**Hand-over note: large CNC gear hobbing machine**

The customer makes slewing rings and large gears for cranes, mills and excavators. He wants one machine for both, changed over within a shift with the hall crane. We expect to build six a year.

**Work**
- External spur and helical gears up to 2.5 m diameter, 1 m face width and module 24, with helix angles to 40 degrees either hand.
- Internal rings. The regular one has 1,431 mm bore, 1,680 mm outside diameter, 130 mm width, module 14 and 103 teeth.
- Work and fixture weigh up to 20 t and come in from above.
- Tooth quality: ISO 1328 class 8.

**Tools and fixtures he owns**
- Disc cutters 400 x 70 mm, bore 60 with a face slot.
- Hobs up to 400 mm diameter and 600 mm long, bore 80. He wants to spread wear over at least 400 mm.
- Carbide, up to 160 m/min, with at least 40 kW of drive power.
- Clamping gear for 28 mm T-slots.

**Site**
- Floor area 10.5 x 8.5 m for everything, with doors open. The machine may be 5.4 m high; the crane's hook goes up to 8 m.
- The slab takes a 60 t machine. No pit may be dug.
- Supply 400 V, 50 Hz, 125 A.
- Two shifts. Rings are cut dry, gears with cutting oil. There are a lot of steel chips.
- The operator must stand beside the work to centre it, and must be fenced off from it while it is cut.

**Price**
Upper middle of the market. He pays for accuracy and long life, not for looks.

**Our side**
We are a normal heavy machine-tool builder: sheet-metal and welding shop, paint shop, large and small machining, gear cutting, grinding and fitters. Foundries, hardeners, plastics and rubber firms, electrical suppliers and the usual catalogue houses deliver to us.

# The design

**Two jobs that don't share a tool**

I start with the ring, because the tool has to go inside it. At full depth a 400 cutter has its axis about 543 mm from the ring's centre (715.5 + 28 - 200). The bore's chord there is 2 x √(715.5² - 543²) = 932 mm. A 600 hob with its spindle, outboard support and shift slide can't fit: my hob head measures 1,490 from support to gear case. So there are two exchangeable heads on one flange: a slim one that gashes rings gap by gap, and a hob head. The hob head parks on a stand at the far end of the bed, under a roof lid that the crane lifts off; the ring head, when idle, is set down outside.

A horizontal work axis loses at once. A 20 t gear would hang on an arbor, and a ring 130 wide would sag. The work lies flat on a table. Either the table or the column must then travel. A moving table carries anything from nothing to 20 t, so its friction and the bed's sag change with every job. The column with slide and head is about 15 t by estimate with either head, so the column travels.

**Travels**

The column moves 2,000, which puts the tool axis 200 to 2,200 from the table's centre. A 2.5 m gear needs 1,250 + 200 - 54 = 1,396; the rest withdraws the head for loading.

The work stands 590 over the table. A 400 hob cutting 54 deep starts √(54 x 346) = 137 above the upper face, so a spur gear 1 m wide needs the hob axis at 590 + 1,000 + 137 = 1,727. I give the slide 1,400 of travel, from 530 to 1,930. The head swivels 45 degrees each way, and the hob shifts 450.

**Power and feed**

A 44 kW motor runs at constant power from 1,000 to 2,000 rpm. Three spur stages give 66/20 x 60/21 x 25/19 = 12.4:1 to the disc cutter, rated at 4.8 kN m. The hob head leaves out the last stage: 9.4:1 and 3.7 kN m. I design the axes for a 20 kN cutting force.

X and Z each get a 7.5 kW servo (48 N m), a 5:1 bevel gearbox and an 80 x 20 ball screw. 48 x 5 x 2π / 0.02 = 75 kN, rated at 64 kN after losses, at 6 m/min. Two 63/36 cylinders at 100 bar lift 2 x 2,099 mm² x 10 MPa = 42 kN of the slide's weight off the Z screw.

**A nose that fits the ring**

The ring head's nose is 500 wide and ends 135 behind the cutter axis, while the cutter reaches 200. With the cutter at full depth, the nose's chamfered corner lies at √(678² + 205²) = 708 from the ring's centre, 7 mm inside the bore. The third shaft is 367 from the cutter. A direct pair at 25/19 would need a 417 wheel on the cutter's shaft, larger than the cutter. An idler lets that wheel shrink to a 200 pitch diameter. The last pinion carries 3,650 N m / 0.076 m = 48 kN, so these gears are case-hardened 16MnCr5, and the last two shafts have splines instead of keys. To change the cutter, its arbor is drawn out sideways; the spindle, its bearings and the oil stay in.

**A table that doesn't wander**

The table is 2,000 across with sixteen 28 mm slots and a 600 bore for chips. It runs on an oiled track between radii of 770 and 930. At the 25 t rating the load alone puts 245 kN / 0.85 m² = 0.29 MPa on the track. A 710 roller bearing centres it.

A direct motor of 16 kN m would need no worm, but also has no self-locking when a gap is gashed. One worm locks, yet leaves backlash that a cutter entering and leaving the gap will rattle. I use two 144:1 worms on opposite flanks of one bronze wheel, joined by a cross shaft and driven by one servo. Shrink discs let the fitter set them against each other until about 0.05 mm is left. A ring encoder reads the table itself.

The swivel has a 75:1 worm and two 60 kN spring clamps in a round T-slot: 2 x 60 x 0.345 x 0.15 = 6.2 kN m of friction beside the worm's 9.

**Getting 2.5 m of steel through the guard**

Side doors under a fixed roof don't let a crane in. The front leaf, roof and rear leaf are therefore one hood on four grooved wheels, which slides 2,800 to the left. A spring-shot lock holds it while the drives turn. Decks on both sides, 360 below the table's face, let the operator reach the work. Chips fall through the table's bore, or go down gutters and chutes, to a bought hinged-belt conveyor that lies on the floor, so no pit is needed.

**Making six a year**

Beds, table, column, slide and heads are castings: GJL-300, and ductile iron for the slim head. Six a year don't pay for wooden patterns, so each is cast round a foam pattern and then relieved where it must stay true. Main walls are mostly 30 to 40 with ribs of 30, open enough for sand to come out. Slide ways are ground or scraped against glued liner and bronze gibs.

The worm wheels' throated teeth are milled on five axes, which saves a special hob for each. Gears and worms are turned, cut, hardened and ground. The enclosure is mostly 63.5 square tube, sawn and joined by welds and bolted gussets, with laser-cut plates; its ribbed panels are bought cut to size. Motors, gearboxes, ball screws, bearings, way covers, hydraulics and controls are bought too, with few types used often: one spindle drive serves either head.

**Assembly**

Level the housing and both beds on wedges and bolt them together. Lower in the table with its wheel, then screw the worms through the teeth. Fit the X drive, column, slide and cap. Build both heads on the bench and bolt them on. Decks, hood, walls, roof and stairs follow, then cabinet, pipes and cables.

**Against the brief**

- 2.5 m x 1 m: met for spur gears. The hood's leaves leave 3.65 m between them, and the hob reaches 1,930 where a spur gear needs 1,727. At 44 degrees the hob hangs 300 x sin 44° = 208 lower at one end; whether 1,930 covers that longer run-in, or the hob must enter radially, is to be worked out. The open roof is 2.8 m long but not centred on the table: a 2.5 m blank comes down at least 120 mm to the right and is moved over below the roof. A 3 m blank would turn inside but can't be lowered flat.
- Module 24 and the 400 x 600 hob: fits; full-depth cutting to be tested.
- 40 degrees: met on large gears, with 45, which also covers the 4 degrees of a module 24 hob's own lead. In the hand that lowers the gear case, gears under about 1.9 m need stands taller than 590, or the case meets the table. On the largest gear it asks 20 x sin 40° x 1.25 = 16.1 kN m of a table drive rated at 16, and the track's friction comes on top, so that cut must be lighter.
- Regular ring: met, with 7 mm at the nose. Only 260 lies between cutter axis and head flange, so with straps on top, rings much over 190 wide don't go.
- 20 t: carried, rated 25. That the drive turns it and still cuts isn't shown: each 0.01 of friction on the track takes, for the work's weight alone, 196 kN x 0.85 m x 0.01 = 1.7 of its 16 kN m, so both torques must be added up before release.
- Disc cutter, hob bore and 28 mm slots: met, with arbors of 60 and 80 and slots to DIN 650.
- Hob shift of 400: met on spur gears, 450. Missed on a 2.5 m gear of module 24 at 40 degrees, where the bulge round the spindle's gear reaches the work and leaves about 335 if hob and gear are of opposite hands. On stands of 590 a lowered gear case also meets the bed before the far end of the shift. There the hob must be of the gear's own hand (does he own both?), so that the head leans 36 degrees, not 44, and 10 of the bulge's 25 wall must come off in front, which leaves about 425 with 5 mm of air. Whether the case then clears the bed, and in the other hand the shift motor the deck, is to be drawn.
- 160 m/min: met on rings; 150 rpm gives 188. With a one-start hob the table's servo reaches its rated 1,500 rpm at about 60 teeth, so gears with fewer are cut slower. Does he need the full speed there? It takes a table servo rated for more rpm at the same torque, and a larger drive; whether the 125 A supply still feeds them is to be checked. 40 kW: met with 44, but only above 81 rpm on the cutter and 106 on the hob.
- Class 8: to be tested on a trial gear. 0.05 mm at the worm wheel is 0.09 at a 2.5 m rim, where the class allows about 0.05 from tooth to tooth at module 24. So the worms must first be set closer, or a brake must hold the table on one flank.
- Changeover within a shift: to be tested.
- Fenced off: met at the hood, which is locked. The hatch has no lock and only cuts the drives when it opens, so their run-down is to be tested. It must get a lock like the hood's, which opens only at standstill. The model that follows still lacks every change asked for here, and may not be released before this lock, the ring head's stand, the hob head's thinner bulge, the swivel's stronger drive or block and the higher handrails are in.
- Cutting oil: piped to the hob, to be tested. Its filter unit stands apart and needs floor of its own.
- Floor: met for the machine, about 9.4 x 7.3 m with cabinet doors open. A stand for the idle ring head, which could tip on its nose, and the filter unit have the free corner left of the front stair, 3.8 x 1.5 m, and the strips of 1.1 and 1.2 m round the machine; their places are to be drawn. Height: met, 4.85 m; the hob head needs the hook at about 7 m to pass over the roof frame. No pit: met.
- Mass: met, 50 t without oil against 60. With 20 t of work the slab bears 70: does it take that?
- Supply: not shown. The motors' 44 + 3 x 7.5 + 2 x 3 + 4 + 0.55 = 77 kW are 111 A before losses. What runs at once is to be summed with its losses, and the drives capped if it passes 125 A.
- Two-shift life: to be tested, once the life of gears, bearings and ball screws has been calculated. Price: not costed.

Weak spots still open: the hob head may be swivelled only with its shift in the middle, because at the end its weight asks an estimated 10.6 kN m of a 9 kN m drive; it needs a stronger drive, or a control that blocks the swivel elsewhere. The gutters are too flat to clear themselves and are swept by hand; there is no height for a fall on which chips slide, so they need scraper conveyors, unless he agrees to the sweeping. The third: the stair handrails stand only about 0.8 m over the tread noses; they must go up first, by 150 to about 0.95 m on longer newels, and the pendant's arm that crosses the front one with them, cranked down again beyond it so that the screen stays at eye height.

design.py (build123d, millimetres) builds the pieces and their assembly, and ends with product, the parts list, where each made piece names the folder of its shop programs. Its other words: bodies: what moves as one, the first standing still; joins: how the copies of a body hold; joints: a tree, each at 0 in the pose drawn; after: joints that move first; stops: copies that meet at the end of a range; couples: gears, screws, belts and cables; cables: drawn only; order: each copy with the way it comes from, and how far; show: about six seconds of the product at work; stands: false if it is held, hung or bolted down; mounted: what a wall, door or bench holds; carries: the load of its use; yearly: how many are made in a year; spec: the ratings, loads, sizes and flows of such a product; aside: pushed off its place meanwhile; drives: what moves each axis; tools: tool points with their payload; unit: two parts of one bought reducer or screw; harnesses: wires and cables with their ends, holds and runs, cut to length; fills: oil, gas, sand, potting or vacuum in a vessel, not drawn. Part 1 of 12:

FILE: design.py
"""Large vertical CNC gear hobbing machine with its internal milling head fitted, in a walk-in enclosure.

The origin is on the floor under the table's axis; the column stands at -x, the operator at -y."""
import math
from functools import cache

from build123d import *


def row(first, last, count):
    return [first + (last - first) * k / (count - 1) for k in range(count)]


def both(half):
    return (-half, half)


def middle(span):
    return (span[0] + span[1]) / 2


def extent(span):
    return span[1] - span[0]


# ---- Standards and stock
CUT = Mode.SUBTRACT
SIDES = (-1, 1)
EAST, WEST, NORTH, SOUTH, UP, DOWN = (1, 0, 0), (-1, 0, 0), (0, 1, 0), (0, -1, 0), (0, 0, 1), (0, 0, -1)
PITCH = {4: 0.7, 5: 0.8, 6: 1, 8: 1.25, 10: 1.5, 12: 1.75, 16: 2, 20: 2.5, 24: 3, 30: 3.5}
CLEAR = {4: 4.5, 5: 5.5, 6: 6.6, 8: 9, 10: 11, 12: 13.5, 16: 17.5, 20: 22, 24: 26, 30: 33}  # ISO 273
CAP_HEAD = {4: (7, 3), 5: (8.5, 4), 6: (10, 5), 8: (13, 6), 10: (16, 8), 12: (18, 10), 16: (24, 14), 20: (30, 17), 24: (36, 19), 30: (45, 22)}  # ISO 4762: head, key
HEX_HEAD = {8: (13, 5.3, 6.8), 10: (16, 6.4, 8.4), 12: (18, 7.5, 10.8), 16: (24, 10, 14.8), 20: (30, 12.5, 18), 24: (36, 15, 21.5), 30: (46, 18.7, 25.6)}  # flats, head, nut
KEYWAY = {24: (8, 4, 3.3), 32: (10, 5, 3.3), 35: (10, 5, 3.3), 42: (12, 5, 3.3), 55: (16, 6, 4.3), 80: (22, 9, 5.4), 100: (28, 10, 6.4)}  # DIN 6885: width, depth in shaft, in hub
SPLINE_MODULE, SPLINE_PLAY = 2, 0.04  # involute splines, centred on the flanks
PIPE = {"G1/8": (9.73, 0.907), "G1/4": (13.16, 1.337), "G1/2": (20.96, 1.814), "G1": (33.25, 2.309), "7/8-14": (22.225, 1.814)}  # ISO 228 and 11926: diameter, pitch
TUBE_WALL, TUBE_CORNER = 3.2, 5
LIGHT_TUBE, HEAVY_TUBE = (2, 3), (6.35, 7.5)  # wall and corner: up to 40 across; where screws go into it
PAN_RADIUS, PAN_NOTCH = 3, 5  # a folded pan's bends and corner notches, in thicknesses
SUNK_CORNER, KEY_CORNER = 2.75, 0.76  # in a blind keyway; at the floor of the others
LEAD_IN, SHOULDER_R = 1, 1  # on turned edges; in the corners of hardened pieces
TIGHT, DRIVEN, SHRUNK = 0.02, 0.04, 0.08  # a shaft to m6 in its bore; a ring in a housing bored to P7; a large shaft in a ring that goes on warm
TRUED = 0.25  # play on a large spigot, within which its ring is set true by a dial gauge
SHEET, SHEET_2, SHEET_3, PLATE_5, PLATE_6, PLATE_10 = 1.21, 1.9, 3.04, 4.76, 6.35, 9.53
SHIM = SHEET_2  # under one cap or sleeve of each pair of taper roller bearings; it is ground to give 0.02 to 0.05 of preload

# ---- Bought drive parts
# Servo motors: square, bolt circle, screw, spigot, its height, flange, shaft, its length, body length
SERVO = {"feed": (180, 200, 12, 114.3, 3.2, 18, 42, 113, 290), "brake": (180, 200, 12, 114.3, 3.2, 18, 42, 113, 350), "small": (130, 145, 8, 110, 6, 12, 24, 65, 236)}
BEVEL_RATIO, BEVEL_CIRCLE, BEVEL_FLANGE, BEVEL_BODY, BEVEL_INPUT = 5, 280, 20, 180, 140
SHRINK_DISC = (55, 100, 30, 40)  # on the index gearboxes' input hubs: bore, outside, width, the hub's neck
SLIP, HUB_SLIT = 0.03, 1.5  # a servo's shaft slides into its gearbox's slit hub, whose screw is drawn up through a hole in the case
HUB_CLAMPS, HUB_GRIP = {42: (27, 20), 24: (18, 18)}, 6  # that screw's distance from the axis and from the motor's flange, and its head's from the slit
PLANET_RATIO, PLANET_CIRCLE, PLANET_FLANGE, PLANET_SPIGOT, PLANET_L = 20, 130, 10, 110, 166
# Taper roller bearings: bore, outside, width, inner ring, outer ring, kg
TAPER = {30208: (40, 80, 19.75, 18, 16, 0.42), 30210: (50, 90, 21.75, 20, 17, 0.54), 30212: (60, 110, 23.75, 22, 19, 0.9), 30216: (80, 140, 28.25, 26, 22, 1.6), 30220: (100, 180, 37, 34, 29, 3.7),
         30313: (65, 140, 36, 33, 28, 2.4), 32310: (50, 110, 42.25, 40, 33, 1.9)}
# Ball screws: lead, plain collar for the seal, journal, its length, lock thread, its pitch, drive end, its length, far journal
BALL_SCREW = {80: (20, 16, 60, 130, 36, 2, 55, 75, 29), 50: (10, 12, 40, 93, 30, 1.5, 35, 50, 23)}
SCREW_KEY = {80: (-200, -137), 50: (-138, -102)}
SCREW_AXES = {"x": (80, 2250), "z": (80, 2500), "y": (50, 700)}  # diameter, length between the shoulders
BALL_NUT = {80: (125, 143, 165, 25, 130, 145, 12), 50: (75, 95, 110, 16, 85, 93, 10)}  # body, length, flange, its thickness, flats, circle, screw
LOCK_NUT = {40: (58, 14, 1.5), 60: (80, 16, 2), 80: (105, 18, 2), 100: (130, 26, 2)}  # outside, width, pitch
FEED_WALL, FEED_SEAT, FEED_FLANGE, FEED_SPAN, SCREW_HEIGHT = 60, 160, 312, 98, 160  # wall and bore that take a feed screw's housing; span of its bearings
FEED_NOSE, LANTERN_NOSE, KEY_PASSAGE, PLUG_SEAT = 13, 10, 11.5, 30.5  # room for the seals before the bearings; the hole that a pin or key reaches the lock nut through
END_BEARING = (60, 110, 22)  # 6212
SEALS = {"table": (710, 760, 20), "worm": (70, 125, 12), "cutter": (115, 140, 12), "input": (80, 110, 10), "spindle": (130, 160, 12), "shift": (50, 80, 8)}  # DIN 3760: shaft, bore, width
SCALE_HIGH, SCALE_DEEP, SCALE_ENDS, SCALE_HEAD, SCALE_PAD = 62, 37, 121, (76, 22), 5  # sealed linear scales
SCALE_READS = {"x": 2040, "z": 1440}
LUBE_W, LUBE_DEEP, LUBE_H, LUBE_TANK_H = 280, 150, 280, 160
WIPER_H, WIPER_T, WIPER_HOLE_Z = 32, 4.5, 22
BUFFER_D, BUFFER_H, BUFFER_STUD = 60, 30, 22
PORT_DEEP = {"G1/8": 12, "G1/2": 18, "G1": 24, "7/8-14": 20}
PRESSURE_ANGLE, HOB_TIP, WORM_ROOT = math.radians(20), 0.2, 0.3  # radii in modules: a hob's tip to DIN 3972 profile II; a worm's root

# ---- Beds and table housing
WEDGE_H, FOOT_Z, WAY_Z, CAST_WALL, CAST_RIB = 72, 130, 950, 40, 30
HOUSING_X, HOUSING_Y, LEDGE_Z, DRUM_R, DRUM_Z = (-1000, 1040), 1010, 1110, 995, 1282
BED_X, BED_Y, BED_WAY, WAY_LIP = (-4710, HOUSING_X[0]), 740, (460, 800), 80
TROUGH_Y, TROUGH_Z, COVER_LEDGE = 400, 540, 850
TAIL_X, TAIL_Y, TAIL_RAIL = (HOUSING_X[1], 2570), 620, 700
FOOT_OUT, JOINT_EAR, JOINT_Z = 150, 60, (260, 480, 700)
CHIP_TUNNEL = (both(260), (0, 140), 20)  # for the conveyor
HOPPER_R, HOPPER_Z = 185, (145, 475)  # under the table's bore: its mouth, and its height
X_TRAVEL = (-140, 1860)  # away from the table; the cutter stands 200 to 2,200 from its axis
X_SHOULDER, X_STOP_T, X_BUFFER_Z = -2150, 31.75, 1030
TABLE_D, TABLE_BORE, TABLE_Z, TABLE_RIM = 2000, 600, 1390, 105
THRUST_R, THRUST_Z, LINER_T, TRACK_PADS = (770, 930), 1230, 3, 4
TABLE_BEARING, TABLE_BEARING_Z = (710, 870, 74), 576
POT_R, SUMP_Z, HOUSING_WALL, LABYRINTH, OIL_GROOVE = THRUST_R[0] - 25, 660, 35, (950, 970, 28), (842, 858, 4)  # the wheel's oil bath; rings: from, to, height
TABLE_SEAL_Z, ENCODER_D, ENCODER_RING, ENCODER_Z, ENCODER_TUBE = TABLE_BEARING_Z - 34, 1380, (6, 20, 1240), 840, 40  # the ring: wall, height, bore of its flange
INDEX = (10, 120, 144)  # module, worm's pitch diameter, teeth
INDEX_Z, INDEX_FACE, INDEX_SLEEVE, INDEX_FLANGE, INDEX_SHOULDER = 760, 80, 180, 60, 250
INDEX_THREAD, INDEX_JOURNAL = 220, INDEX_SHOULDER + 30
WORM_PHASE = 2  # the worms are turned so far onto opposite flanks before the shrink discs are drawn up, which leaves 0.05 of play at the wheel
OIL_LEVEL, CATCH_GROOVE, DRAIN_Z, DRAIN_ANGLE = 728, (THRUST_R[1] + 2, LABYRINTH[0]), 1200, 150  # the bath's overflow; round the track, with drains to the bath
WEIR, BATH_RIB = (30, 25), 32  # a rim round the table's bearing keeps the worm wheel's wear on the bath's floor; half width of the ribs that are drilled
SWITCH_ANGLE, GLASS_ANGLE, PAD_R, LEDGE_CORNER = 33, 88, 990, 520
TAIL_COVER = ((HOUSING_X[1], 1620, 630, 950, 1070), (1210, 1800, 655, 1000, 1220))  # boxes: from, to, half width, bottom, top
X_COVER_L, X_COVER_LAP, X_COVER_W, X_COVER_H = 1206, 12, 900, 75
STAND_X = (TAIL_COVER[1][1], 2440, 2510)  # the parked head's stand: front, seat, and its back, which leaves room to glaze the windows

# ---- Table, its drive, and the fixture
TABLE_TURN, TABLE_SLOTS, STANDS = 32.5, 16, 8
T_SLOT = (28, 46, 20, 48)  # T-slot 28, DIN 650: throat, room, its height, floor
TABLE_SEAT = THRUST_Z + LINER_T
TABLE_SKIRT = [(LABYRINTH[1] + 4, -TABLE_RIM), (LABYRINTH[1] + 4, -76), (LABYRINTH[0] - 4, -76), (LABYRINTH[0] - 4, TABLE_SEAT - TABLE_Z)]  # over the housing's ring
HUB_FLANGE, HUB_DISC, HUB_SPIGOT, HUB_BARREL, WHEEL_BORE = 50, 45, 700, 750, 1200
WORK = (14, 103, 1431, 1680, 130)  # the ring on the table: module, teeth, bore, outside, width
WORK_GAP = -0.5  # its gaps are half a module wider than a standard tooth
STAND_H, STAND_W, STAND_FOOT, STAND_BOLT_R, STAND_TOP = 590, 190, 40, (700, 785), (770, 995)
STUD_R, HEEL_R, STRAP_T = 875, 950, 31.75
CROSS_SHAFT_IN = 60  # its ends' depth in the gearboxes

# ---- Column; its own origin is on the bed's ways, under the middle of its front
COLUMN_X, COLUMN_H, COLUMN_Y, COLUMN_DEEP = -1170, 2985, 680, 1480
BASE_L, BASE_Y, BASE_H = 1650, 880, 285
RECESS_Y, Z_SCREW_X = 420, -280
RECESS_X = Z_SCREW_X - SCREW_HEIGHT
PLAY, GIB_T = 0.05, 20  # running clearance of the ways
TONGUE_X, TONGUE_Y, STRIP_Y, STRIP_BOLT_Y = (-150, -50), 585, 530, 642
STRIP_Z = (BASE_H + 15, COLUMN_H - 5)
KEEP_Y, KEEP_T, KEEP_BOLT_Y = 745, 38.1, 850
CAP_H, CAP_NOSE, CAP_NOSE_Y = 285, 100, 565
NUT_BRACKET_X, NUT_BRACKET_L = -1320, 120
GALLOWS, GALLOWS_X, GALLOWS_Y, GALLOWS_FOOT = 101.6, -70, 480, 1820
CHAIN = (45, 150, 64, 176, 150, 67)  # drag chain: inside, outside, radius, pitch
CHAIN_X, CHAIN_Z, CHAIN_RUNS = (-102, -298), 940, (370, 870)  # middles; centre of the loop; moving and fixed run
X_CHAIN, X_CHAIN_AT, X_CHAIN_RUNS = (56, 200, 84, 234, 200, 91), (-1720, 1280), (130, 990)  # its loop's centre; fixed and moving run
RISER_X, RISER_TOP, RISER_FLANGE, RISER_LIP = -450, 1950, 100, 70

# ---- Vertical slide and swivel; the origin is on the swivel's axis, in the column's front
SWIVEL_Z, Z_TRAVEL, A_TRAVEL = 2570, (-650, 750), 45  # the hob's axis runs from 530 to 1,930 over the table
SLIDE_Y, SLIDE_Z, SLIDE_FACE, SHELF = 525, (-400, 360), 210, 120
FLANGE_D, FLANGE_T, FLANGE_SPIGOT, FLANGE_CIRCLE, SWIVEL_T, SWIVEL_HUB, SWIVEL_PILOT = 1080, 60, 300, 880, 100, 360, 200
FLANGE_FLAT = -380  # the flanges are cut off below, to pass over the work
SWIVEL = (6, 72, 75)  # module, worm's pitch diameter, teeth
SWIVEL_WORM_X, SWIVEL_FACE, SWIVEL_SLEEVE, SWIVEL_FLANGE, SWIVEL_SHOULDER = 90, 50, 110, 30, 130
SWIVEL_SHIM_D, SWIVEL_SLEEVE_BORE, SWIVEL_THREAD, SWIVEL_JOURNAL, SWIVEL_SOCKET = 155, 76.2, 120, SWIVEL_SHOULDER + 24, 54
CLAMP_R, CLAMP_WALL, CLAMP_NOSE, CLAMP_SEAT, WHEEL_ROOM = 345, 60, 52, 130, 490  # the swivel's clamps pull on a circular T-slot
Z_LEDGE, HIGH_LEDGE_Y, Z_BUFFER_X = ((RECESS_X, -335), (150, 230), 80), (320, RECESS_Y), -372  # in the column, for the buffers that the shelf meets
BALANCE_Y, BALANCE_BARREL, BALANCE_ROD = 300, (-530, 990), 36  # the barrel, from its flange
Z_LINER, Z_LINER_GROOVE, Z_FEED_Z = ((STRIP_Y + 1, TONGUE_Y - 1), 10), (40, 8), (100, 300)  # the liner's span and its ends' margin; heights at which oil reaches the rear and front faces
CARRIER_Y, CARRIER_FOOT, BOX_ARM, BOX_ARM_AT = 748, -380, 152.4, (100, -105)
TERMINAL_BOX = ((10, 200), 740, (-195, 175))  # x, length, z
OIL_VALVE = (56, 80, 44)  # for the cutting oil: its body's width, length and height
CHAIN_Y = CARRIER_Y + PLATE_10 + 1 + CHAIN[2] / 2 + CHAIN[4]
ANCHOR_Y = CHAIN_Y + CHAIN[4] + CHAIN[2] / 2
GALLOWS_Z = COLUMN_H + CAP_H + PLATE_10 + GALLOWS / 2

# ---- Internal milling head; its own origin is in the middle of its flange's back, x forward
STAGES = ((5, 20, 66), (6, 21, 60), (8, 19, 25))  # module and teeth; the last stage runs through an idler of 25
STAGE_Y = (both(35), (-175, -85), (88, 178))
HEAD_Y, NOSE_Y, HEAD_WALL = 330, 250, 53  # half widths above and below the step
HEAD_FRONT, HEAD_BROW, HEAD_STEP, NOSE_BACK, NOSE_Z = 825, 165, (730, -165), 385, -790
MOTOR_XZ, THIRD_XZ, CUTTER_XZ = (410, 105), (630, -290), (520, -640)
SHAFT_D, CUP_SEAT, CAP_D, CAP_FLANGE, CAP_DEEP = 80, TAPER[30216][1] - DRIVEN, 180, 16, 26
UPPER_SEAT, LOWER_SEAT = (half - CAP_DEEP - TAPER[30216][2] for half in (HEAD_Y, NOSE_Y))  # the inner rings bear here
IDLER_SPAN, IDLER_PIN, IDLER_TIP = (83, 183), (64, 110), 50  # the pin's body and flange; its inner end
CUTTER_D, CUTTER_W, CUTTER_HUB, CUTTER_BORE, CROSS_SLOT = 400, 70, 76, 60, (20.5, 14)  # face drive slot to DIN 138: width, depth
CUTTER_POCKET, CUTTER_HOUSING = (-52, 37), (-70, 78)  # the cutter is shifted off its keys in the pocket, and lowered
CUTTER_CUP, CUTTER_LIP, CUTTER_SPLINES, THIRD_SPLINES = 56, 126, 37, 43  # the shoulder of the spindle's inner bearing, and its bore
CUTTER_GEAR_HUB = (CUTTER_CUP + TAPER[30216][2], NOSE_Y - CAP_DEEP - TAPER[30313][2])
CUTTER_SPLINE_SPAN = (CUTTER_GEAR_HUB[0] + 14, CUTTER_GEAR_HUB[1] - 2)  # the hob runs out in a neck before it
ARBOR_BEARING, ARBOR_END, ARBOR_PILOT, DRAWBOLT_L = (80, 140, 26), -85, (50, 72), 200  # 6216; the pilot's diameter and end
OIL_PUMP_TEETH, OIL_PUMP_ANGLE, OIL_PUMP_R, OIL_PUMP_Y, OIL_PUMP_FOOT = 18, 33, 40, (-78, 2), 8  # it stands on the head's cover, and is driven by the third wheel
PUMP_SHAFT_D, PUMP_PINION_HUB, PUMP_PINION_FACE, PUMP_KEY = 24, (-118, -82), (-112, -88), (-116, -84)
COVER_Y, COVER_Z, COVER_T, COVER_STOCK = 235, (NOSE_Z + 2, HEAD_BROW - 2), 15.5, 15.88
COVER_OPENING, GASKET = (NOSE_Z + 35, HEAD_BROW - 40), (1, 0.8)  # the gasket: free, and as squeezed
MAIN_FLANGE = (450, 400, 350, 20)  # IEC 225 B5: outside, circle, spigot, thickness; shaft 55 x 110
MOTOR_RING_T, MOTOR_SOCKET, MAIN_BEARING = 31.75, 106, (120, (-60, -30))  # the motor's own bearing locates its rotor
GEAR_KEY, BULL_KEY, HOB_KEY = both(45), both(80), both(125)

# ---- Enclosure: main sizes
POST, KERB = 63.5, 114.3  # square tube of posts and rails; height of the bottom rails
WIDE_BAY, OUTER_BAY, NARROW_BAY = 987, 854, 500  # clear between posts
BAY = WIDE_BAY + POST
WALL_H = 4750
WALL_Y = BAY + OUTER_BAY + 1.5 * POST  # outer face of the long walls
RIGHT_X = 2650
OPEN_RIGHT = RIGHT_X - OUTER_BAY - 2 * POST  # the loading opening
OPEN_LEFT = OPEN_RIGHT - 2 * BAY - OUTER_BAY
LEFT_X = OPEN_LEFT - NARROW_BAY - 3 * BAY - 2 * POST
LEAF_Y = 1858  # middle of the hood's leaves and tracks

# ---- Decks
DECK_Z, DECK_IN, DECK_PLATE, DECK_PLATES = 1030, 1100, 1450, 5
DECK_X = [2550 - DECK_PLATE * k for k in range(DECK_PLATES + 1)]  # the seams
DECK_BEAM_TOP = DECK_Z - PLATE_5
DECK_LUG, DECK_LUG_PITCH, DECK_LUGS = (30, 6, 1.5), 42, (32, 16)  # chequer pattern: length and width of a lug's top, its height
DECK_BEAM_Y = (DECK_IN + POST / 2, LEAF_Y)
DECK_OUT = LEAF_Y - 12
DECK_LEG_X, DECK_ANCHOR = (2400, 1170, -1400, -4300), -290
DECK_SCREW = (DECK_PLATE / 2 - 18, 250)  # from a plate's middle
TRACK, TRACK_X = 19.05, (-4470, 1790)
HOOD_L, HOOD_TRAVEL = 3 * BAY + POST, 2800
HOOD_STOP, HOOD_BUFFER_Z = (76.2, 200), 168  # the stop's length and height; its buffer meets the hood's stile
HOOD_KEEPER = (50, 100, 7.94)  # under the roof beam that is always over the hood; they leave it half a wheel flange's height to lift
GUTTER_R, GUTTER_OUTLET = 12, ((2210, 2390), (725, 1080))
# Each gutter falls toward +x and spills into the next: length along x, its floor at both ends, inner and outer edge, the floor's rise inward, inner and outer lip
GUTTERS = {"bed": ((-4700, -1010), (985, 965), (895, DECK_IN), 15, 40, 40), "housing": ((-1010, 1100), (965, 948), (HOUSING_Y + 1, DECK_IN - SHEET_2), 0, 40, 55),
           "tail": ((1050, 2570), (915, 885), (705, DECK_IN), 0, 35, 105)}
CHUTE_W, CHUTE_DEEP, CHUTE_L, CHUTE_SLOPE, CHUTE_MOUTH, CHUTE_SEAM = 220, 70, 1130, 36, (175, 125), (985, 1085)  # from the tail gutters through the tail bed to the conveyor

# ---- Hob head, parked on its stand
PARKED_Y, PARKED_Z, Y_TRAVEL = 130, 1600, 225
GUIDE_X, GUIDE_Y, GUIDE_Z, GUIDE_LIP = (15, 150), 800, 200, (110, 230)  # the lips' back and edge
SHIFT_Y, SHIFT_Z, SHIFT_FACE, SHIFT_STRIP = (Y_TRAVEL - GUIDE_Y, 1010), 280, 215, 25.4
CASE_Y, CASE_FRONT, CASE_TOP = SHIFT_Y[1] - HEAD_Y, 655, 640
HOB_XZ, HOB_MOTOR_XZ = (520, 0), (420, 440)
HOB = (24, 400, 600, 12)  # module, diameter, length, gashes
SPINDLE_D, SPINDLE_NOSE, SPINDLE_END, BULL_HUB = 100, -HEAD_Y - 25, HEAD_Y + 48, (25, 185)
SPINDLE_SEAT, SPINDLE_CAP_T, SEAL_RING_T = HEAD_Y - TAPER[30220][3], 19, 20
BULL_FACE, SPINDLE_THREAD = (-STAGE_Y[1][1], -STAGE_Y[1][0]), HEAD_Y + SEAL_RING_T - 2
SK50 = (69.85, 101.75, 7 / 48, 128.57)  # gauge diameter, length, slope, nose
DRIVE_KEY = (25.4, 12.5, 80)  # width, height, room between the two
ARBOR_SLOT = (25.7, 19.1, (-35.5, 37.7))  # drive slots: width, length, floors
SUPPORT_Y, SUPPORT_Z, SUPPORT_FOOT, SUPPORT_BUSH, TENON = (-480, -360), 205, 50, (70, 90), (50, 8)  # the tenon lines the support up with the spindle
BUSH_PLAY = 0.12  # 0.08 is left once the bush is pressed in
OIL_PIPE, OIL_PIPE_THREAD, OIL_BOSS = (3.2, (60, 170, 260), 65, 35), 14, (70, 130, 325)  # wall, the three legs, both bends' radius and angle; the boss's size, front and height
NOZZLE_D, NOZZLE_W, NOZZLE_OUT, JET_ANGLE = 36, 110, 20, 60  # the jet falls on the teeth where they enter the work
Y_SCREW_X, Y_NUT_Y, Y_SPAN, LANTERN_SEAT, LANTERN_L = 98, (-545, -465), 63, 80, 210
LANTERN_D, LANTERN_FLANGE, LANTERN_FLAT = 155, 240, 95
SHIFT_GIB_T, SHIFT_CLAMP_Z, SHIFT_STRIP_EDGE, FELT = 10, 155, 20, 8  # the clamps pull the slide on its way, by T-slots in the guide
APRON_X, APRON_BACK, APRON_LAP = 200, 80, 30  # the apron goes with the slide, and covers the way and screw that it leaves bare
APRON_Y = (SHIFT_Y[0] - 2 * Y_TRAVEL - 20, SHIFT_Y[0] + APRON_LAP)
CASE_OIL_Z, CASE_PUMP_PORTS, CASE_PUMP_FOOT, CASE_SUCTION_L, SPRAY_BAR = 85, 65, 10, 750, (80, 210)  # the bar: its drop, and its nozzles to each side of the mesh

# ---- Enclosure: walls and roof
EAVES = WALL_H - POST  # underside of the top rails
LONG_RAIL = NARROW_BAY + 3 * BAY
LONG_X = OPEN_LEFT - POST - LONG_RAIL / 2  # middle of the long rails
SHORT_X = OPEN_RIGHT + POST + OUTER_BAY / 2
SILL_X, SILL_L = (OPEN_LEFT + OPEN_RIGHT) / 2, OPEN_RIGHT - OPEN_LEFT
END_RAIL = 2 * (WALL_Y - POST)
HALF_KERB = END_RAIL / 2 - 240  # the conveyor passes between two
NARROW_X = OPEN_LEFT - POST - NARROW_BAY / 2
WALL_POST_X = [NARROW_X - (NARROW_BAY + POST) / 2 - BAY * k for k in range(3)]
WIDE_X = [x - BAY / 2 for x in WALL_POST_X]
MAIN_POST_X = (RIGHT_X - POST / 2, OPEN_RIGHT + POST / 2, OPEN_LEFT - POST / 2, LEFT_X + POST / 2)
OUTER_Y = WALL_Y - POST - OUTER_BAY / 2
SILL_Z, SILL_BEAM = 1120, 152.4
WINDOW_Z, WINDOW_RIM, PANE = (1375, 2750), 20, 8
PANE_PLAY, PANE_CORNER, GLAZING = 4, 29, (3, 2.4)  # room for a pane to grow; its corners clear the screws; its gasket, free and as squeezed
BEAD_DEEP, BEAD_SCREW, BEAD_Z = 36, 14, -GLAZING[1] - PANE  # the folded counter-frame behind it, and its screws' distance from the bay's edges
BEAD_SIZE = (WIDE_BAY - 2, extent(WINDOW_Z) - 2)
TRANSOM_Z = 2070
WINDOW_BOLT_Z, OUTER_CLEAT_Y = (2775, 2830), 1700  # in the right wall: the bolts in the windows' posts, and the cleats at its foot
FULL, UNDER_SILL = (KERB, EAVES), (KERB, SILL_Z - SILL_BEAM)  # heights that panels fill
OVER_WINDOW, UNDER_WINDOW = (WINDOW_Z[1] + POST, EAVES), (KERB, WINDOW_Z[0] - POST)
OVER_TRANSOM, UNDER_TRANSOM = (TRANSOM_Z + POST / 2, EAVES), (KERB, TRANSOM_Z - POST / 2)
PANEL_BACK, RIB_PITCH, RIB_FLANK, RIB_DEEP = 7, 125, 8, 4
TRIM, SKIRT_TRIM, TRIM_T = 38, 25, 3  # round the face of each upright panel
GUSSET, GUSSET_BOLTS = 210, (115, 177)  # reach and bolts, from the post's middle
HATCH_W, HATCH_Z, HATCH_DEEP, HATCH_TRAVEL, HATCH_BAY, HATCH_RIM, HATCH_LAP = 1360, (120, 1305), 40, 1200, 355, 130, 25
HATCH_POST_Y = BAY - POST - HATCH_BAY
HATCH_TRACK_Y, HATCH_TRACK_Z, HATCH_TRACK, HATCH_OUT = (-1430, 2030), 1350, 60, 45
HANGER_Y, HANGER_L = 550, 120
TRACK_STOP_Y = HANGER_Y + HANGER_L / 2 + 20
LOCK_Z, CONDUIT_D, CONDUIT_WALL, CONDUIT_Z, CLEAT_ANCHOR = 1130, 15.875, 1.2, (2330, WALL_H), 42
SWITCH_BOX_X, SWITCH_BOX_FOOT = (2210, -1440), 7
CONDUIT_EYE, CONDUIT_EYE_Z = (25.4, 32), row(2420, 4430, 4)
TONGUE_UP, TONGUE_OUT, LOCK_BOLT_X, LOCK_BOLT_D, LOCK_STROKE = 15, (8.5, 36.5), 22, 12, 20  # the striker's tongue and the bolt, seen from the lock
HOOD_SWITCH_L, STOP_BODY, STOP_HOLE, STOP_Z = 30, 22, 22.225, (2100, 1700)  # the stop buttons in the posts: inside, and outside at the rear
LID_PLAY, LIFTING_BAR_Y = 3, 1000  # the roof over the parked head lifts off for the crane
LID_L, LID_W = END_RAIL - 2 * LID_PLAY, OUTER_BAY - 2 * LID_PLAY
SENSOR_D, SENSOR_PITCH, SENSOR_L, SENSOR_GAP, SENSOR_Z, FLAG = 18, 1, 91, 4, 420, HATCH_DEEP - SHEET_2  # the hatch's interlock
SENSOR_OUT = HATCH_OUT - HATCH_DEEP / 2 - SENSOR_GAP

# ---- Hood
HOOD_Z = (1060, 4675)
HOOD_X = OPEN_RIGHT - HOOD_L / 2
STILE_X = [OPEN_RIGHT - POST / 2 - BAY * k for k in range(4)]
HOOD_BAY_X = [x - BAY / 2 for x in STILE_X[:3]]
LEAF_BACK = WALL_Y - LEAF_Y - POST / 2  # the leaves' outer face behind the walls'
HOOD_UPPER, HOOD_SKIRT = (WINDOW_Z[1] + POST, HOOD_Z[1] - KERB), (HOOD_Z[0] + KERB, WINDOW_Z[0] - POST)
HOOD_WHEEL, HOOD_WHEEL_X, HOOD_WHEEL_SLOT = 90, 1350, (both(58), both(20.5), 6)
HEAD_RAIL, HEAD_RAIL_BOLTS = KERB - POST, both(1120)  # each leaf's own rail, stitch welded under the roof's
AXLE = (16, POST, 12, 18)  # axle bolt: shoulder, its length, thread, its length
HOOD_AXLE_Z = DECK_BEAM_TOP + TRACK + HOOD_WHEEL / 2
BRACE, BRACE_REACH = 38.1, 380
HOOD_HANDLE, HANDLE_Z = (25.4, 340, 115, 55, 2.6), 2405  # diameter, length, stand-off, radius, wall
PANELS = {"Wide panel": (WIDE_BAY, extent(FULL)), "Outer panel": (OUTER_BAY, extent(FULL)), "Narrow panel": (NARROW_BAY, extent(FULL)), "Gable panel": (WIDE_BAY, extent(OVER_WINDOW)),
          "Upper panel": (WIDE_BAY, extent(OVER_TRANSOM)), "Lower panel": (WIDE_BAY, extent(UNDER_TRANSOM)), "Wide sill panel": (WIDE_BAY, extent(UNDER_SILL)),
          "Middle sill panel": (OUTER_BAY, extent(UNDER_SILL)), "Hatch side panel": (HATCH_BAY, extent(UNDER_WINDOW)), "Wide roof panel": (WIDE_BAY, END_RAIL),
          "Outer roof panel": (LID_W - 2 * POST, LID_L), "Narrow roof panel": (NARROW_BAY, END_RAIL), "Hood panel": (WIDE_BAY, extent(HOOD_UPPER)),
          "Hood skirt": (WIDE_BAY, extent(HOOD_SKIRT)), "Hood roof panel": (WIDE_BAY, 2 * LEAF_Y - POST),
          "Hatch panel": (HATCH_W - 2 * (HATCH_RIM - HATCH_LAP), extent(HATCH_Z) - 2 * (HATCH_RIM - HATCH_LAP))}  # width, length
TRIMS = {name: SKIRT_TRIM if name == "Hood skirt" else TRIM for name in PANELS if "roof" not in name and name != "Hatch panel"}

# ---- Stairs, the same at the front and the rear; "out" is measured from the wall
STAIR_X, TREAD_L, TREAD_W, TREAD_H, TREAD_T = 160, 2800, 270, 50, SHEET_3
TREAD_LIP, TREAD_R = 22, 4  # the long flanges are turned in below
TREAD_CORNER = TREAD_R + TREAD_T
TREADS, RISE, GOING, TOP_NOSE = 6, 162, 250, 295
STAIR_SLOPE = math.atan2(RISE, GOING)
NOSES = [(TOP_NOSE + GOING * k, DECK_Z - RISE * k) for k in range(TREADS)]  # out, z
GRIP_SLOT, GRIP_PITCH, GRIP_SLOTS = (16, 46), (40, 56), (68, 4)  # along and across a tread
GRIP_ROWS = [(GRIP_PITCH[0] * (0.25 + k % 2 / 2 - GRIP_SLOTS[0] / 2), GRIP_PITCH[1] * (k - (GRIP_SLOTS[1] - 1) / 2)) for k in range(GRIP_SLOTS[1])]  # each row's first slot
STRINGER, STRINGER_X, STRUT_BACK = 50.8, (-1305, 0, 1305), 27  # each strut stands in the corner behind the nose
STRINGER_TOP = DECK_Z - TREAD_H + TREAD_CORNER * (1 - 1 / math.cos(STAIR_SLOPE)) + (TOP_NOSE - TREAD_W + TREAD_CORNER) * RISE / GOING  # where its upper face meets the wall
STRINGER_Z = STRINGER_TOP - STRINGER / 2 / math.cos(STAIR_SLOPE)
STRINGER_AT = (STRINGER_Z / math.tan(STAIR_SLOPE) / 2, STRINGER_Z / 2)  # its middle: out, z
STRUT_L = (DECK_Z - TREAD_T - STRINGER_TOP + (TOP_NOSE - STRUT_BACK) * RISE / GOING) * math.cos(STAIR_SLOPE)
HANDRAIL = 31.75
HANDRAIL_X = both((TREAD_L + HANDRAIL) / 2)
HANDRAIL_KNEE, HANDRAIL_OUT, KNEE_RAIL_DROP = (230, 1850), (-45, 1335), 540
NEWELS, NEWEL_L = {"upper": 285, "lower": 1215}, 1075  # out
NEWEL_TOP = {name: HANDRAIL_KNEE[1] - (out - HANDRAIL_KNEE[0]) * RISE / GOING - HANDRAIL / 2 / math.cos(STAIR_SLOPE) for name, out in NEWELS.items()}
KNEE_RAIL_OUT = (NEWELS["upper"] + HANDRAIL / 2, NEWELS["lower"] - HANDRAIL / 2)
SOFFIT_L = 1640

# ---- Control pendant; the case's own origin is on its front plate, where the two panels meet
PENDANT_OUT, PENDANT_REACH, PENDANT_SWING, PENDANT_TURN, PENDANT_BOTTOM, PENDANT_RANGE = 110, 870, -12.5, 42, 2065, 60
CONSOLE_RANGE = (-20, PENDANT_RANGE - 20)  # about the arm's end
PENDANT_ARM, ARM_HEEL, ARM_BUSH, LUG_T, LUG_R, FRICTION_T, STOP_R, STOP_PIN = 101.6, 45, (24.5, 38.1), 15.88, 55, SHEET_2, 38, 12.7
CONSOLE_X, CONSOLE_Y, CONSOLE_Z, CONSOLE_RAIL, CONSOLE_WALL = 325, (-380, 474), (-113, 14), 50.8, 6
FRONT_T, FRONT_GROOVE, CORNER_PLUG = SHEET_3, 6, 12.7
CONSOLE_PAD = (230, 76, 7.94)  # the pivot bolt clamps the bottom rail between this pad and the foot; two nuts, locked together, set the friction
RACK_W, RACK_CUTOUT, RACK_RIM, RACK_DEEP = 483, 450, 8, 60  # 19-inch panels
OPERATOR_Y, MACHINE_Y = (0, 310), (-155, 0)
SCREEN = ((-183, 31), (94, 257))
KEY, KEY_PITCH = 15, 19.3
DEVICE_HOLE, DEVICE_PITCH, LEGEND_T = 22.3, 40, 1.5
DEVICE_ROWS = {349: ("blank", "white lamp", "beacon", "beacon", "blank", "blank", "blank", "red lamp", "green lamp"),
               -208: ("white button", "white button", "key", "button", "button", "button", "blank", "white button", "blank"),
               -288: ("red button", "red button", "selector", "button", "button", "button", "blank", "key", "button")}
ARM_HOLES, GLAND_HOLE, CONSOLE_GLAND_X, HANDWHEEL_GLAND_X = (170, 660), 50, 165, -200  # the cables enter the arm's side and leave it underneath
DUCT, DUCT_X, DUCT_Z, DUCT_TIE = 38.1, (-1440, -1320), (260, 1980), 15

# ---- Chip conveyor and bin
CONVEYOR_Y, CONVEYOR_DEEP, CONVEYOR_RISE, CONVEYOR_BENDS = 200, 175, 60, (60, 385)
CONVEYOR_X, CONVEYOR_FLOOR_X, CONVEYOR_Z = (-330, 4105), 2670, (114, 1595)  # its upper edge; the inlet lies on the floor, not in a pit
CONVEYOR_LEG_X, CONVEYOR_HEAD, CONVEYOR_DRAIN, BELT_R, BELT_T = 3320, (3915, 1495), (2690, CONVEYOR_Y, 42), 42, 8
BIN_AT, BIN_W, BIN_Y, BIN_Z, BIN_LIP = (3885, 0, 0), 720, (-450, 720), (335, 960), 845
CASTOR_D, CASTOR_X, CASTOR_Y = 180, 245, (-395, 430)

# ---- Cabinet and hydraulic unit, behind the enclosure
CABINET_AT, CABINET_W, CABINET_DEEP, CABINET_Z, CABINET_TOP = (-4300, 2900, 0), 1600, 600, (100, 2060), 2260  # the origin is under the middle of its front
CABINET_DOOR, CABINET_HINGE = 25, (-20.5, CABINET_W / 2 - 23)
TANK_AT, TANK, TANK_MAT = (-2950, 2560, 0), (700, 460, (120, 600)), 10
BLOW_GUN_AT, COUPLING_D, COUPLING_L, REEL_Z, REEL_D, AIR_HOSE, AIR_UNIT_Z = (1440, 1200, 1875), 26, 76, 3500, 400, 16, 2450

# ---- Switchgear, seen from the middle of the mounting plate: x to the right
MODULE_H, MODULE_DEEP, MODULE_Y, MODULE_TAB = 480, 288, 480, 3
MODULES = {"Supply module": (300, [-200]), "Spindle drive": (150, [25]), "Servo drive": (100, [150, 250, 350])}  # width, middles
HAT_RAIL, RAIL_X, RAIL_Y = (35, 7.5, 27, 1), (-480, 380), -260  # top-hat rail, IEC 60715: width, height, foot, wall
# From left to right: width, height, depth, height of the nose, depth of the shoulders, copies
RAIL_DEVICES = {"Main breaker": (81, 90, 68, 45, 44, 1), "Line contactor": (70, 140, 152, 84, 106.4, 1), "Control breaker": (53.4, 85, 68, 45, 44, 1), "Control supply": (85, 125, 128, 110, 115, 1),
                "Safety relay": (22.5, 100, 115, 80, 95, 1), "Controller": (130, 125, 120, 100, 100, 1), "Terminal strip": (200, 60, 42, 24, 34, 1), "Motor starter": (45, 170, 100, 90, 75, 3)}
DEVICE_GAP, WIRE_DUCT, WIRE_DUCT_L, WIRE_DUCT_OFF, DUCT_SLOTS = 8, (60, 80, 1.5), 840, 200, 40
STUD_BOSS, RING_T = 8, 1.5  # under an earth stud; a ring terminal
FAN_SIZE, FAN_CUTOUT, ISOLATOR_SIZE, ISOLATOR_CUTOUT, MAINS_D = 323, 292, 160, 112, 36

# ---- Ways of the cables and hoses
LANE, TIE_HOLE, KERB_HOLE, POST_HOLE, POST_HOLE_Z = 50, 11, 50, 22, 300  # bundles lie side by side in lanes, tied through holes between them
CABLE_HOLE_X, HOSE_HOLE_X, PENDANT_HOLE_X = row(-3790, -4140, 6), [*row(-2730, -2870, 3), -2300], -1590
SLEEVE_BORE, SLEEVE_L = 42, CABINET_AT[1] - CABINET_W / 2 - WALL_Y + POST + 5
TRAY_X, TRAY_Y, TRAY_H, TRAY_PITCH, HOSE_TIE_X = (-4500, 2500), (1240, 1640), 60, 250, row(-1650, -650, 3)
TRAY_T, TRAY_INLET_X, CROSS_TRAY_W, CROSS_TRAY_L, CROSS_TIE_Y = 1.5, -3500, 200, 3000, row(800, -1300, 4)
CHAIN_PLATE, DECK_TIE_X, DECK_OPENING = 3, -2590, (-2520, -2250)  # the rear plate that they come up through
RISER_TIE_Z, ARM_TIE_X, ANCHOR_TIE_Z, CARRIER_TIE_Z = row(750, RISER_TOP - 40, 3), -690, GALLOWS_FOOT + 120, 360
LOOP_LANES, HOSE_TIE, OIL_TIE = (-155, -235, -285, -325, -360), (-70, 170), (-145, 300)  # in the slide's chains; on the back of their carrier
RELIEF_RAIL, RELIEF_X = (275, 28, 20, 2), -260  # at each end of the chains: length, width, height, wall; its middle at the slide's chains


# ---- Places
def spot(at, x_way, y_way):
    """A place whose x and y axes point the given ways."""
    return Location(Plane(at, x_dir=x_way, z_dir=Vector(x_way).cross(Vector(y_way))))


def facing(at, way, x_way=None):
    """A place whose z axis points the given way: for a screw, out of the face that its head bears on."""
    return Location(Plane(at, x_dir=x_way or (NORTH if way[0] else EAST), z_dir=way))


def ring(at, circle, count, start=0):
    """Places on a bolt circle about the z axis of a place."""
    return [at * Rot(0, 0, start + 360 * k / count) * Pos(circle / 2, 0, 0) for k in range(count)]


def grid(at, xs, ys):
    return [at * Pos(x, y, 0) for x in xs for y in ys]


def within(frames, places):
    """The places as seen from outside each of the frames."""
    return [frame * place for frame in (frames if isinstance(frames, list) else [frames]) for place in places]


def raised(places, by):
    return [place * Pos(0, 0, by) for place in places]


# ---- Features
def outline(corners):
    """A face through the corners (u, v), or (u, v, radius) where they are rounded."""
    points, ends = [Vector(*corner[:2]) for corner in corners], []
    for k, corner in enumerate(corners):
        here, radius = points[k], corner[2] if len(corner) > 2 else 0
        back, ahead = (points[k - 1] - here).normalized(), (points[(k + 1) % len(points)] - here).normalized()
        half = math.radians(back.get_angle(ahead)) / 2
        reach = radius / math.tan(half)
        ends.append((here + back * reach, here + (back + ahead).normalized() * (radius / math.sin(half) - radius) if radius else None, here + ahead * reach))
    edges = []
    for k, (start, middle, end) in enumerate(ends):
        if (start - ends[k - 1][2]).length > 1e-6:
            edges.append(Edge.make_line(ends[k - 1][2], start))
        if middle is not None:
            edges.append(Edge.make_three_point_arc(start, middle, end))
    return Face(Wire(edges))


def oblong(us, vs, radius=0):
    return [(us[0], vs[0], radius), (us[1], vs[0], radius), (us[1], vs[1], radius), (us[0], vs[1], radius)]


def prism(axis, section, span, mode=Mode.ADD):
    """Extrudes a section along "x" (drawn in y, z), "y" (x, z) or "z" (x, y) over the span."""
    low, high = sorted(span)
    plane, way = {"x": (Plane.YZ.offset(low), EAST), "y": (Plane.XZ.offset(-low), NORTH), "z": (Plane.XY.offset(low), UP)}[axis]
    add(Solid.extrude(plane * (outline(section) if isinstance(section, list) else section), Vector(way) * (high - low)), mode=mode)


def block(xs, ys, zs, mode=Mode.ADD):
    with Locations((sum(xs) / 2, sum(ys) / 2, sum(zs) / 2)):
        Box(abs(xs[1] - xs[0]), abs(ys[1] - ys[0]), abs(zs[1] - zs[0]), mode=mode)


def rod(places, d, span, mode=Mode.ADD):
    """A cylinder over the span of each place's z axis."""
    with Locations(*raised(places if isinstance(places, list) else [places], sum(span) / 2)):
        Cylinder(d / 2, abs(span[1] - span[0]), mode=mode)


def bore(places, d, span):
    rod(places, d, span, CUT)


def clear_holes(screws, d, grip, sunk=0):
    """Clearance holes under screws, with counterbores if the heads are sunk."""
    bore(screws, CLEAR[d], (0, -grip))
    if sunk:
        bore(screws, CAP_HEAD[d][0] + (2 if d < 20 else 4), (0, sunk))


def tapped_holes(screws, d, length):
    """Threads for screws of that length, cut two pitches past their tips."""
    bore(screws, d, (0, -length - 2 * PITCH[d]))


def oil_ports(places, size, passage, length):
    """Pipe threads, each with a drilled passage under it."""
    bore(places, PIPE[size][0], (0, -PORT_DEEP[size]))
    bore(places, passage, (0, -length))


def service_port(place):
    """Over a screw's lock nut. A pin in it holds the nut while the screw is turned, a key reaches the locking screws, and its plug takes the bearings' grease."""
    bore(place, PLUG_SEAT, (0, 5))
    oil_ports([place], "G1/2", KEY_PASSAGE, place.position.Y)


def turned(profile, mode=Mode.ADD):
    """Revolves a profile (radius, z) about z."""
    add(Solid.revolve(Plane.XZ * outline(profile), 360, Axis.Z), mode=mode)


def stepped(start, *steps, hole=0):
    """A shaft or sleeve along z from start, in steps (diameter, z of its end)."""
    profile = [(hole / 2, start)]
    for d, end in steps:
        profile += [(d / 2, profile[-1][1]), (d / 2, end)]
    turned([*profile, (hole / 2, profile[-1][1])])


def turned_edges(piece, inner):
    """The full circles about z: the corners at its shoulders, or its outer edges."""
    return [edge for edge in piece.edges().filter_by(GeomType.CIRCLE) if edge.is_closed and edge.arc_center.cross(Vector(UP)).length < 1e-6 and edge.is_interior == inner]


def lead_ins(piece):
    chamfer(turned_edges(piece, False), LEAD_IN)


def round_shoulders(piece):
    fillet(turned_edges(piece, True), SHOULDER_R)


def hub_keyway(d, span):
    """Toward +y, DIN 6885."""
    prism("z", oblong(both(KEYWAY[d][0] / 2), (0, d / 2 + KEYWAY[d][2]), KEY_CORNER), span, CUT)


def spline_d(splines):
    """The hub's bore and the shaft's outside."""
    return SPLINE_MODULE * (splines - 1), SPLINE_MODULE * (splines + 2)


def hub_splines(splines):
    return gear_section(SPLINE_MODULE, splines, 0, 1.2)


def shaft_splines(splines, span):
    gaps = Face(Wire.make_circle(spline_d(splines)[1]), [gear_section(SPLINE_MODULE, splines, SPLINE_PLAY, 1.2, fine=True).outer_wire()])
    prism("z", gaps, (span[0] - 2, span[1] + 2), CUT)


def keyed_bore(d, span):
    bore(Pos(), d, span)
    hub_keyway(d, span)


def sunk_keyway(d):
    return oblong(both(KEYWAY[d][0] / 2), (0, d / 2 + KEYWAY[d][2] + SUNK_CORNER), SUNK_CORNER)


def socket_keyway(d, mouth, floor):
    """In a blind bore: its corners are round above the key, and it ends short of the floor's radius."""
    prism("z", sunk_keyway(d), (mouth, floor + math.copysign(2 * SHOULDER_R, mouth - floor)), CUT)


def key_seat(d, span, mode=CUT, corner=KEY_CORNER):
    """The seat of a round-ended key toward +y; added, it is the key itself."""
    wide, deep, high = KEYWAY[d]
    with BuildPart(mode=Mode.PRIVATE) as key:
        prism("y", oblong(both(wide / 2), sorted(span), wide / 2), (d / 2 - deep, d / 2 + high - 0.3))
        if corner:
            fillet(key.faces().filter_by(Axis.Y).edges(), corner)
    add(key.part, mode=mode)


def folded(line, thick, radius=None):
    """The section of a sheet that lies to the left of the line, with bends of that inside radius."""
    radius, points = radius or thick, [Vector(*point) for point in line]
    ways = [(b - a).normalized() for a, b in zip(points, points[1:])]
    near, far = [], []
    for k, point in enumerate(points):
        before, after = ways[max(k - 1, 0)], ways[min(k, len(ways) - 1)]
        turn = before.cross(after).Z
        shift = Vector(-before.Y - after.Y, before.X + after.X) * (thick / (1 + before.dot(after)))
        radii = (0, 0) if abs(turn) < 1e-9 else (radius + thick, radius) if turn > 0 else (radius, radius + thick)
        near.append((point.X, point.Y, radii[0]))
        far.append((point.X + shift.X, point.Y + shift.Y, radii[1]))
    return near + far[::-1]

def pan(wide, high, deep, thick):
    """A sheet on z = 0 with four flanges folded up, its corners notched."""
    x, y, notch = wide / 2, high / 2, PAN_NOTCH * thick
    prism("y", folded([(-x, deep), (-x, 0), (x, 0), (x, deep)], thick, PAN_RADIUS * thick), both(y - notch))
    prism("x", folded([(-y, deep), (-y, 0), (y, 0), (y, deep)], thick, PAN_RADIUS * thick), both(x - notch))


def box_tube(length, high, deep=None, holes=(), mitres=(0, 0), heavy=False):
    """Hollow section along x, about its middle; holes: tapped M8 in the +z wall; mitres: about z."""
    deep = deep or high
    wall, corner = HEAVY_TUBE if heavy or holes else (TUBE_WALL, TUBE_CORNER) if high > 40 else LIGHT_TUBE
    first, last = (math.tan(math.radians(mitre)) * high for mitre in mitres)
    with BuildPart() as tube:
        with BuildSketch(Plane.YZ):
            RectangleRounded(high, deep, corner)
            RectangleRounded(high - 2 * wall, deep - 2 * wall, corner - wall, mode=CUT)
        extrude(amount=length / 2 + (2 * high if any(mitres) else 0), both=True)
        if any(mitres):
            prism("z", [(-length / 2 - first, -high), (length / 2 - last, -high), (length / 2 + last, high), (-length / 2 + first, high)], both(deep), Mode.INTERSECT)
        if holes:
            bore([Pos(x, 0, 0) for x in holes], 8, (0, deep))
    return tube.part


def flat_plate(corners, thick, holes=()):
    """A plate on z = 0; holes: (x, y, diameter)."""
    with BuildPart() as plate:
        prism("z", corners, (0, thick))
        for d in sorted({hole[2] for hole in holes}):
            bore([Pos(x, y, 0) for x, y, size in holes if size == d], d, (0, thick))
    return plate.part


def flank_angle(r, pitch, teeth, backlash):
    """Half the angle that an involute tooth takes up at that radius."""
    roll = math.acos(min(pitch * math.cos(PRESSURE_ANGLE) / r, 1))
    return math.pi / teeth / 2 - backlash / pitch / 2 + math.tan(PRESSURE_ANGLE) - PRESSURE_ANGLE - math.tan(roll) + roll


def gear_section(module, teeth, backlash, addendum=1, dedendum=1.25, fine=False):
    """Involute teeth with the root that a hob's rounded tip leaves, the first on +x. On fine teeth, root and flank are an arc each."""
    pitch, step, angle, nose = module * teeth / 2, 2 * math.pi / teeth, PRESSURE_ANGLE, HOB_TIP * module
    tip, deep = pitch + addendum * module, dedendum * module - nose
    corner = step * pitch / 4 + backlash / 2 - deep * math.tan(angle) - nose / math.cos(angle)

    def on_root(slope):
        rolled = deep / math.tan(slope)
        along, out = rolled + nose * math.cos(slope), pitch - deep - nose * math.sin(slope)
        return math.hypot(along, out), step / 2 - math.atan2(along, out) + (rolled - corner) / pitch

    def point(r, turn):
        return Vector(r * math.cos(turn), r * math.sin(turn))

    def flank(through, way):
        return [Edge.make_three_point_arc(*[through[k] for k in arc[::way]]) for arc in ((0, 3, 5), (5, 9, 13))[::way]] if fine else [Edge.make_spline(through[::way])]

    side, edges = [on_root(angle + (math.pi / 2 - angle) * share ** 2) for share in row(1, 0, 7)[:-1]], []
    side += [(r, flank_angle(r, pitch, teeth, backlash)) for r in row(side[-1][0], tip, 9)[1:]]
    root, foot = side[0]
    for here in row(0, 2 * math.pi - step, teeth):
        rising, falling = ([point(r, here + way * half) for r, half in side] for way in SIDES)
        edges += [*flank(rising, 1), Edge.make_three_point_arc(rising[-1], point(tip, here), falling[-1]), *flank(falling, -1),
                  Edge.make_three_point_arc(falling[0], point(root, here + step / 2), point(root, here + step - foot))]
    return Face(Wire(edges))


def spur_teeth(module, teeth, span, hub):
    """A toothed rim round a hub or shaft, from that diameter outward."""
    prism("z", Face(gear_section(module, teeth, 0.03 * module).outer_wire(), [Wire.make_circle(hub / 2)]), span)


def meshed(driver, follower, driver_teeth, teeth):
    """The follower's place, turned so that its teeth mesh with the driver's."""
    out, back = (driver.inverse() * follower).position, (follower.inverse() * driver).position
    return follower * Rot(0, 0, math.degrees(math.atan2(back.Y, back.X) + math.atan2(out.Y, out.X) * driver_teeth / teeth) + 180 / teeth)


def worm_lead(module, worm_d):
    return math.pi * module / math.cos(math.asin(module / worm_d))


def worm_centres(module, worm_d, teeth):
    return (worm_lead(module, worm_d) * teeth / math.pi + worm_d) / 2


def wheel_gap(module, worm_d, teeth, z):
    """The gap on +x of a right-hand worm wheel, as the worm's section at that height rolls it out."""
    lead, apart, nose = worm_lead(module, worm_d), worm_centres(module, worm_d, teeth), WORM_ROOT * module
    pitch, crest = apart - worm_d / 2, worm_d / 2 + 1.25 * module
    corner = lead / 4 - (1.25 * module - nose) * math.tan(PRESSURE_ANGLE) - nose / math.cos(PRESSURE_ANGLE)
    thread = [(r, lead / 4 - (r - worm_d / 2) * math.tan(PRESSURE_ANGLE)) for r in row(worm_d / 2 + 1.05 * module, math.hypot(worm_d / 2 - 1.55 * module, z), 5)]

    def rolled(side, r, half, lean):
        deep = math.sqrt(r ** 2 - z ** 2)
        along = side * half + lead * math.asin(z / r) / math.tau
        contact = (deep - worm_d / 2) / (side * math.tan(lean) * deep / r + lead * z / r ** 2 / math.tau)
        return Vector(apart - deep, contact, z).rotate(Axis.Z, math.degrees((along - contact) / pitch))

    left, right = ([rolled(side, *point, PRESSURE_ANGLE) for point in thread] for side in SIDES)
    root = [left[0], *[rolled(side, crest, corner, math.pi / 2) for side in SIDES], right[0]]
    rising, falling = (Edge.make_spline(flank, parameters=row(0, 1, len(thread))) for flank in (right, left[::-1]))
    return Wire([*map(Edge.make_line, root, root[1:]), rising, Edge.make_line(right[-1], left[-1]), falling])


def wheel_blank(module, worm_d, teeth, face, hole):
    """A ring about z = 0 whose throat wraps the worm."""
    apart = worm_centres(module, worm_d, teeth)
    with BuildPart() as blank:
        stepped(-face / 2, (2 * apart - worm_d + 3 * module, face / 2), hole=hole)
        Torus(apart, worm_d / 2 - module, mode=CUT)
    return blank.part


def worm_wheel(module, worm_d, teeth, face, hole):
    """One pitch of the ring is cut, from tooth to tooth, and its faces are patterned round."""
    pitch, lean = 360 / teeth, math.degrees(math.asin(module / worm_d))
    side = Rot(0, 0, -pitch / 2) * Rot(-lean, 0, 0) * (Plane.XZ * outline(oblong((hole / 4, worm_centres(module, worm_d, teeth)), both(face))))
    with BuildPart(mode=Mode.PRIVATE) as sector:
        add(wheel_blank(module, worm_d, teeth, face, hole), rotation=(0, 0, 180))
        add(Solid.revolve(side, pitch, Axis.Z), mode=Mode.INTERSECT)
        add(Solid.make_loft([wheel_gap(module, worm_d, teeth, z) for z in row(-face / 2 - 1, face / 2 + 1, 7)]), mode=CUT)
    skin = [one for one in sector.faces() if one.geom_type != GeomType.PLANE or abs(one.normal_at().Z) > 0.5]
    add(Solid(Shell([Rot(0, 0, k * pitch) * one for k in range(teeth) for one in skin])))


@cache
def worm_thread(module, worm_d, length):
    """A single right-hand thread about z = 0, with a tooth on +x."""
    lead, pitch = worm_lead(module, worm_d), worm_d / 2
    side = [(pitch + rise, lead / 4 + 0.02 * module + rise * math.tan(PRESSURE_ANGLE)) for rise in (-1.25 * module, 1.2 * module)]
    side[0] += (WORM_ROOT * module,)
    section = Plane.XZ * outline(side + [(r, -z, *radius) for r, z, *radius in side[::-1]])
    groove = Solid.sweep(section, Wire([Edge.make_helix(lead, lead, pitch)]), is_frenet=True)
    turns = math.ceil(length / lead / 2 + 1)
    with BuildPart() as worm:
        Cylinder(pitch + module, length, rotation=(0, 0, 90))
        for k in range(-turns, turns):
            add(Pos(0, 0, (k + 0.5) * lead) * groove, mode=CUT)
    return worm.part


def servo_screws(size):
    return ring(facing((0, 0, -SERVO[size][5]), DOWN), SERVO[size][1], 4, 45)


def nut_screws(d):
    return [facing((0, 0, -BALL_NUT[d][3]), DOWN) * Rot(0, 0, angle) * Pos(BALL_NUT[d][5] / 2, 0, 0) for angle in (15, 45, 135, 165, 195, 225, 315, 345)]


def nut_port(d):
    return facing((0, BALL_NUT[d][4] / 2, -BALL_NUT[d][3] / 2), NORTH)


def scale_screws(axis):
    return grid(Pos(0, SCALE_HIGH / 2, SCALE_DEEP), both((SCALE_READS[axis] + SCALE_ENDS - 45) / 2), [0])
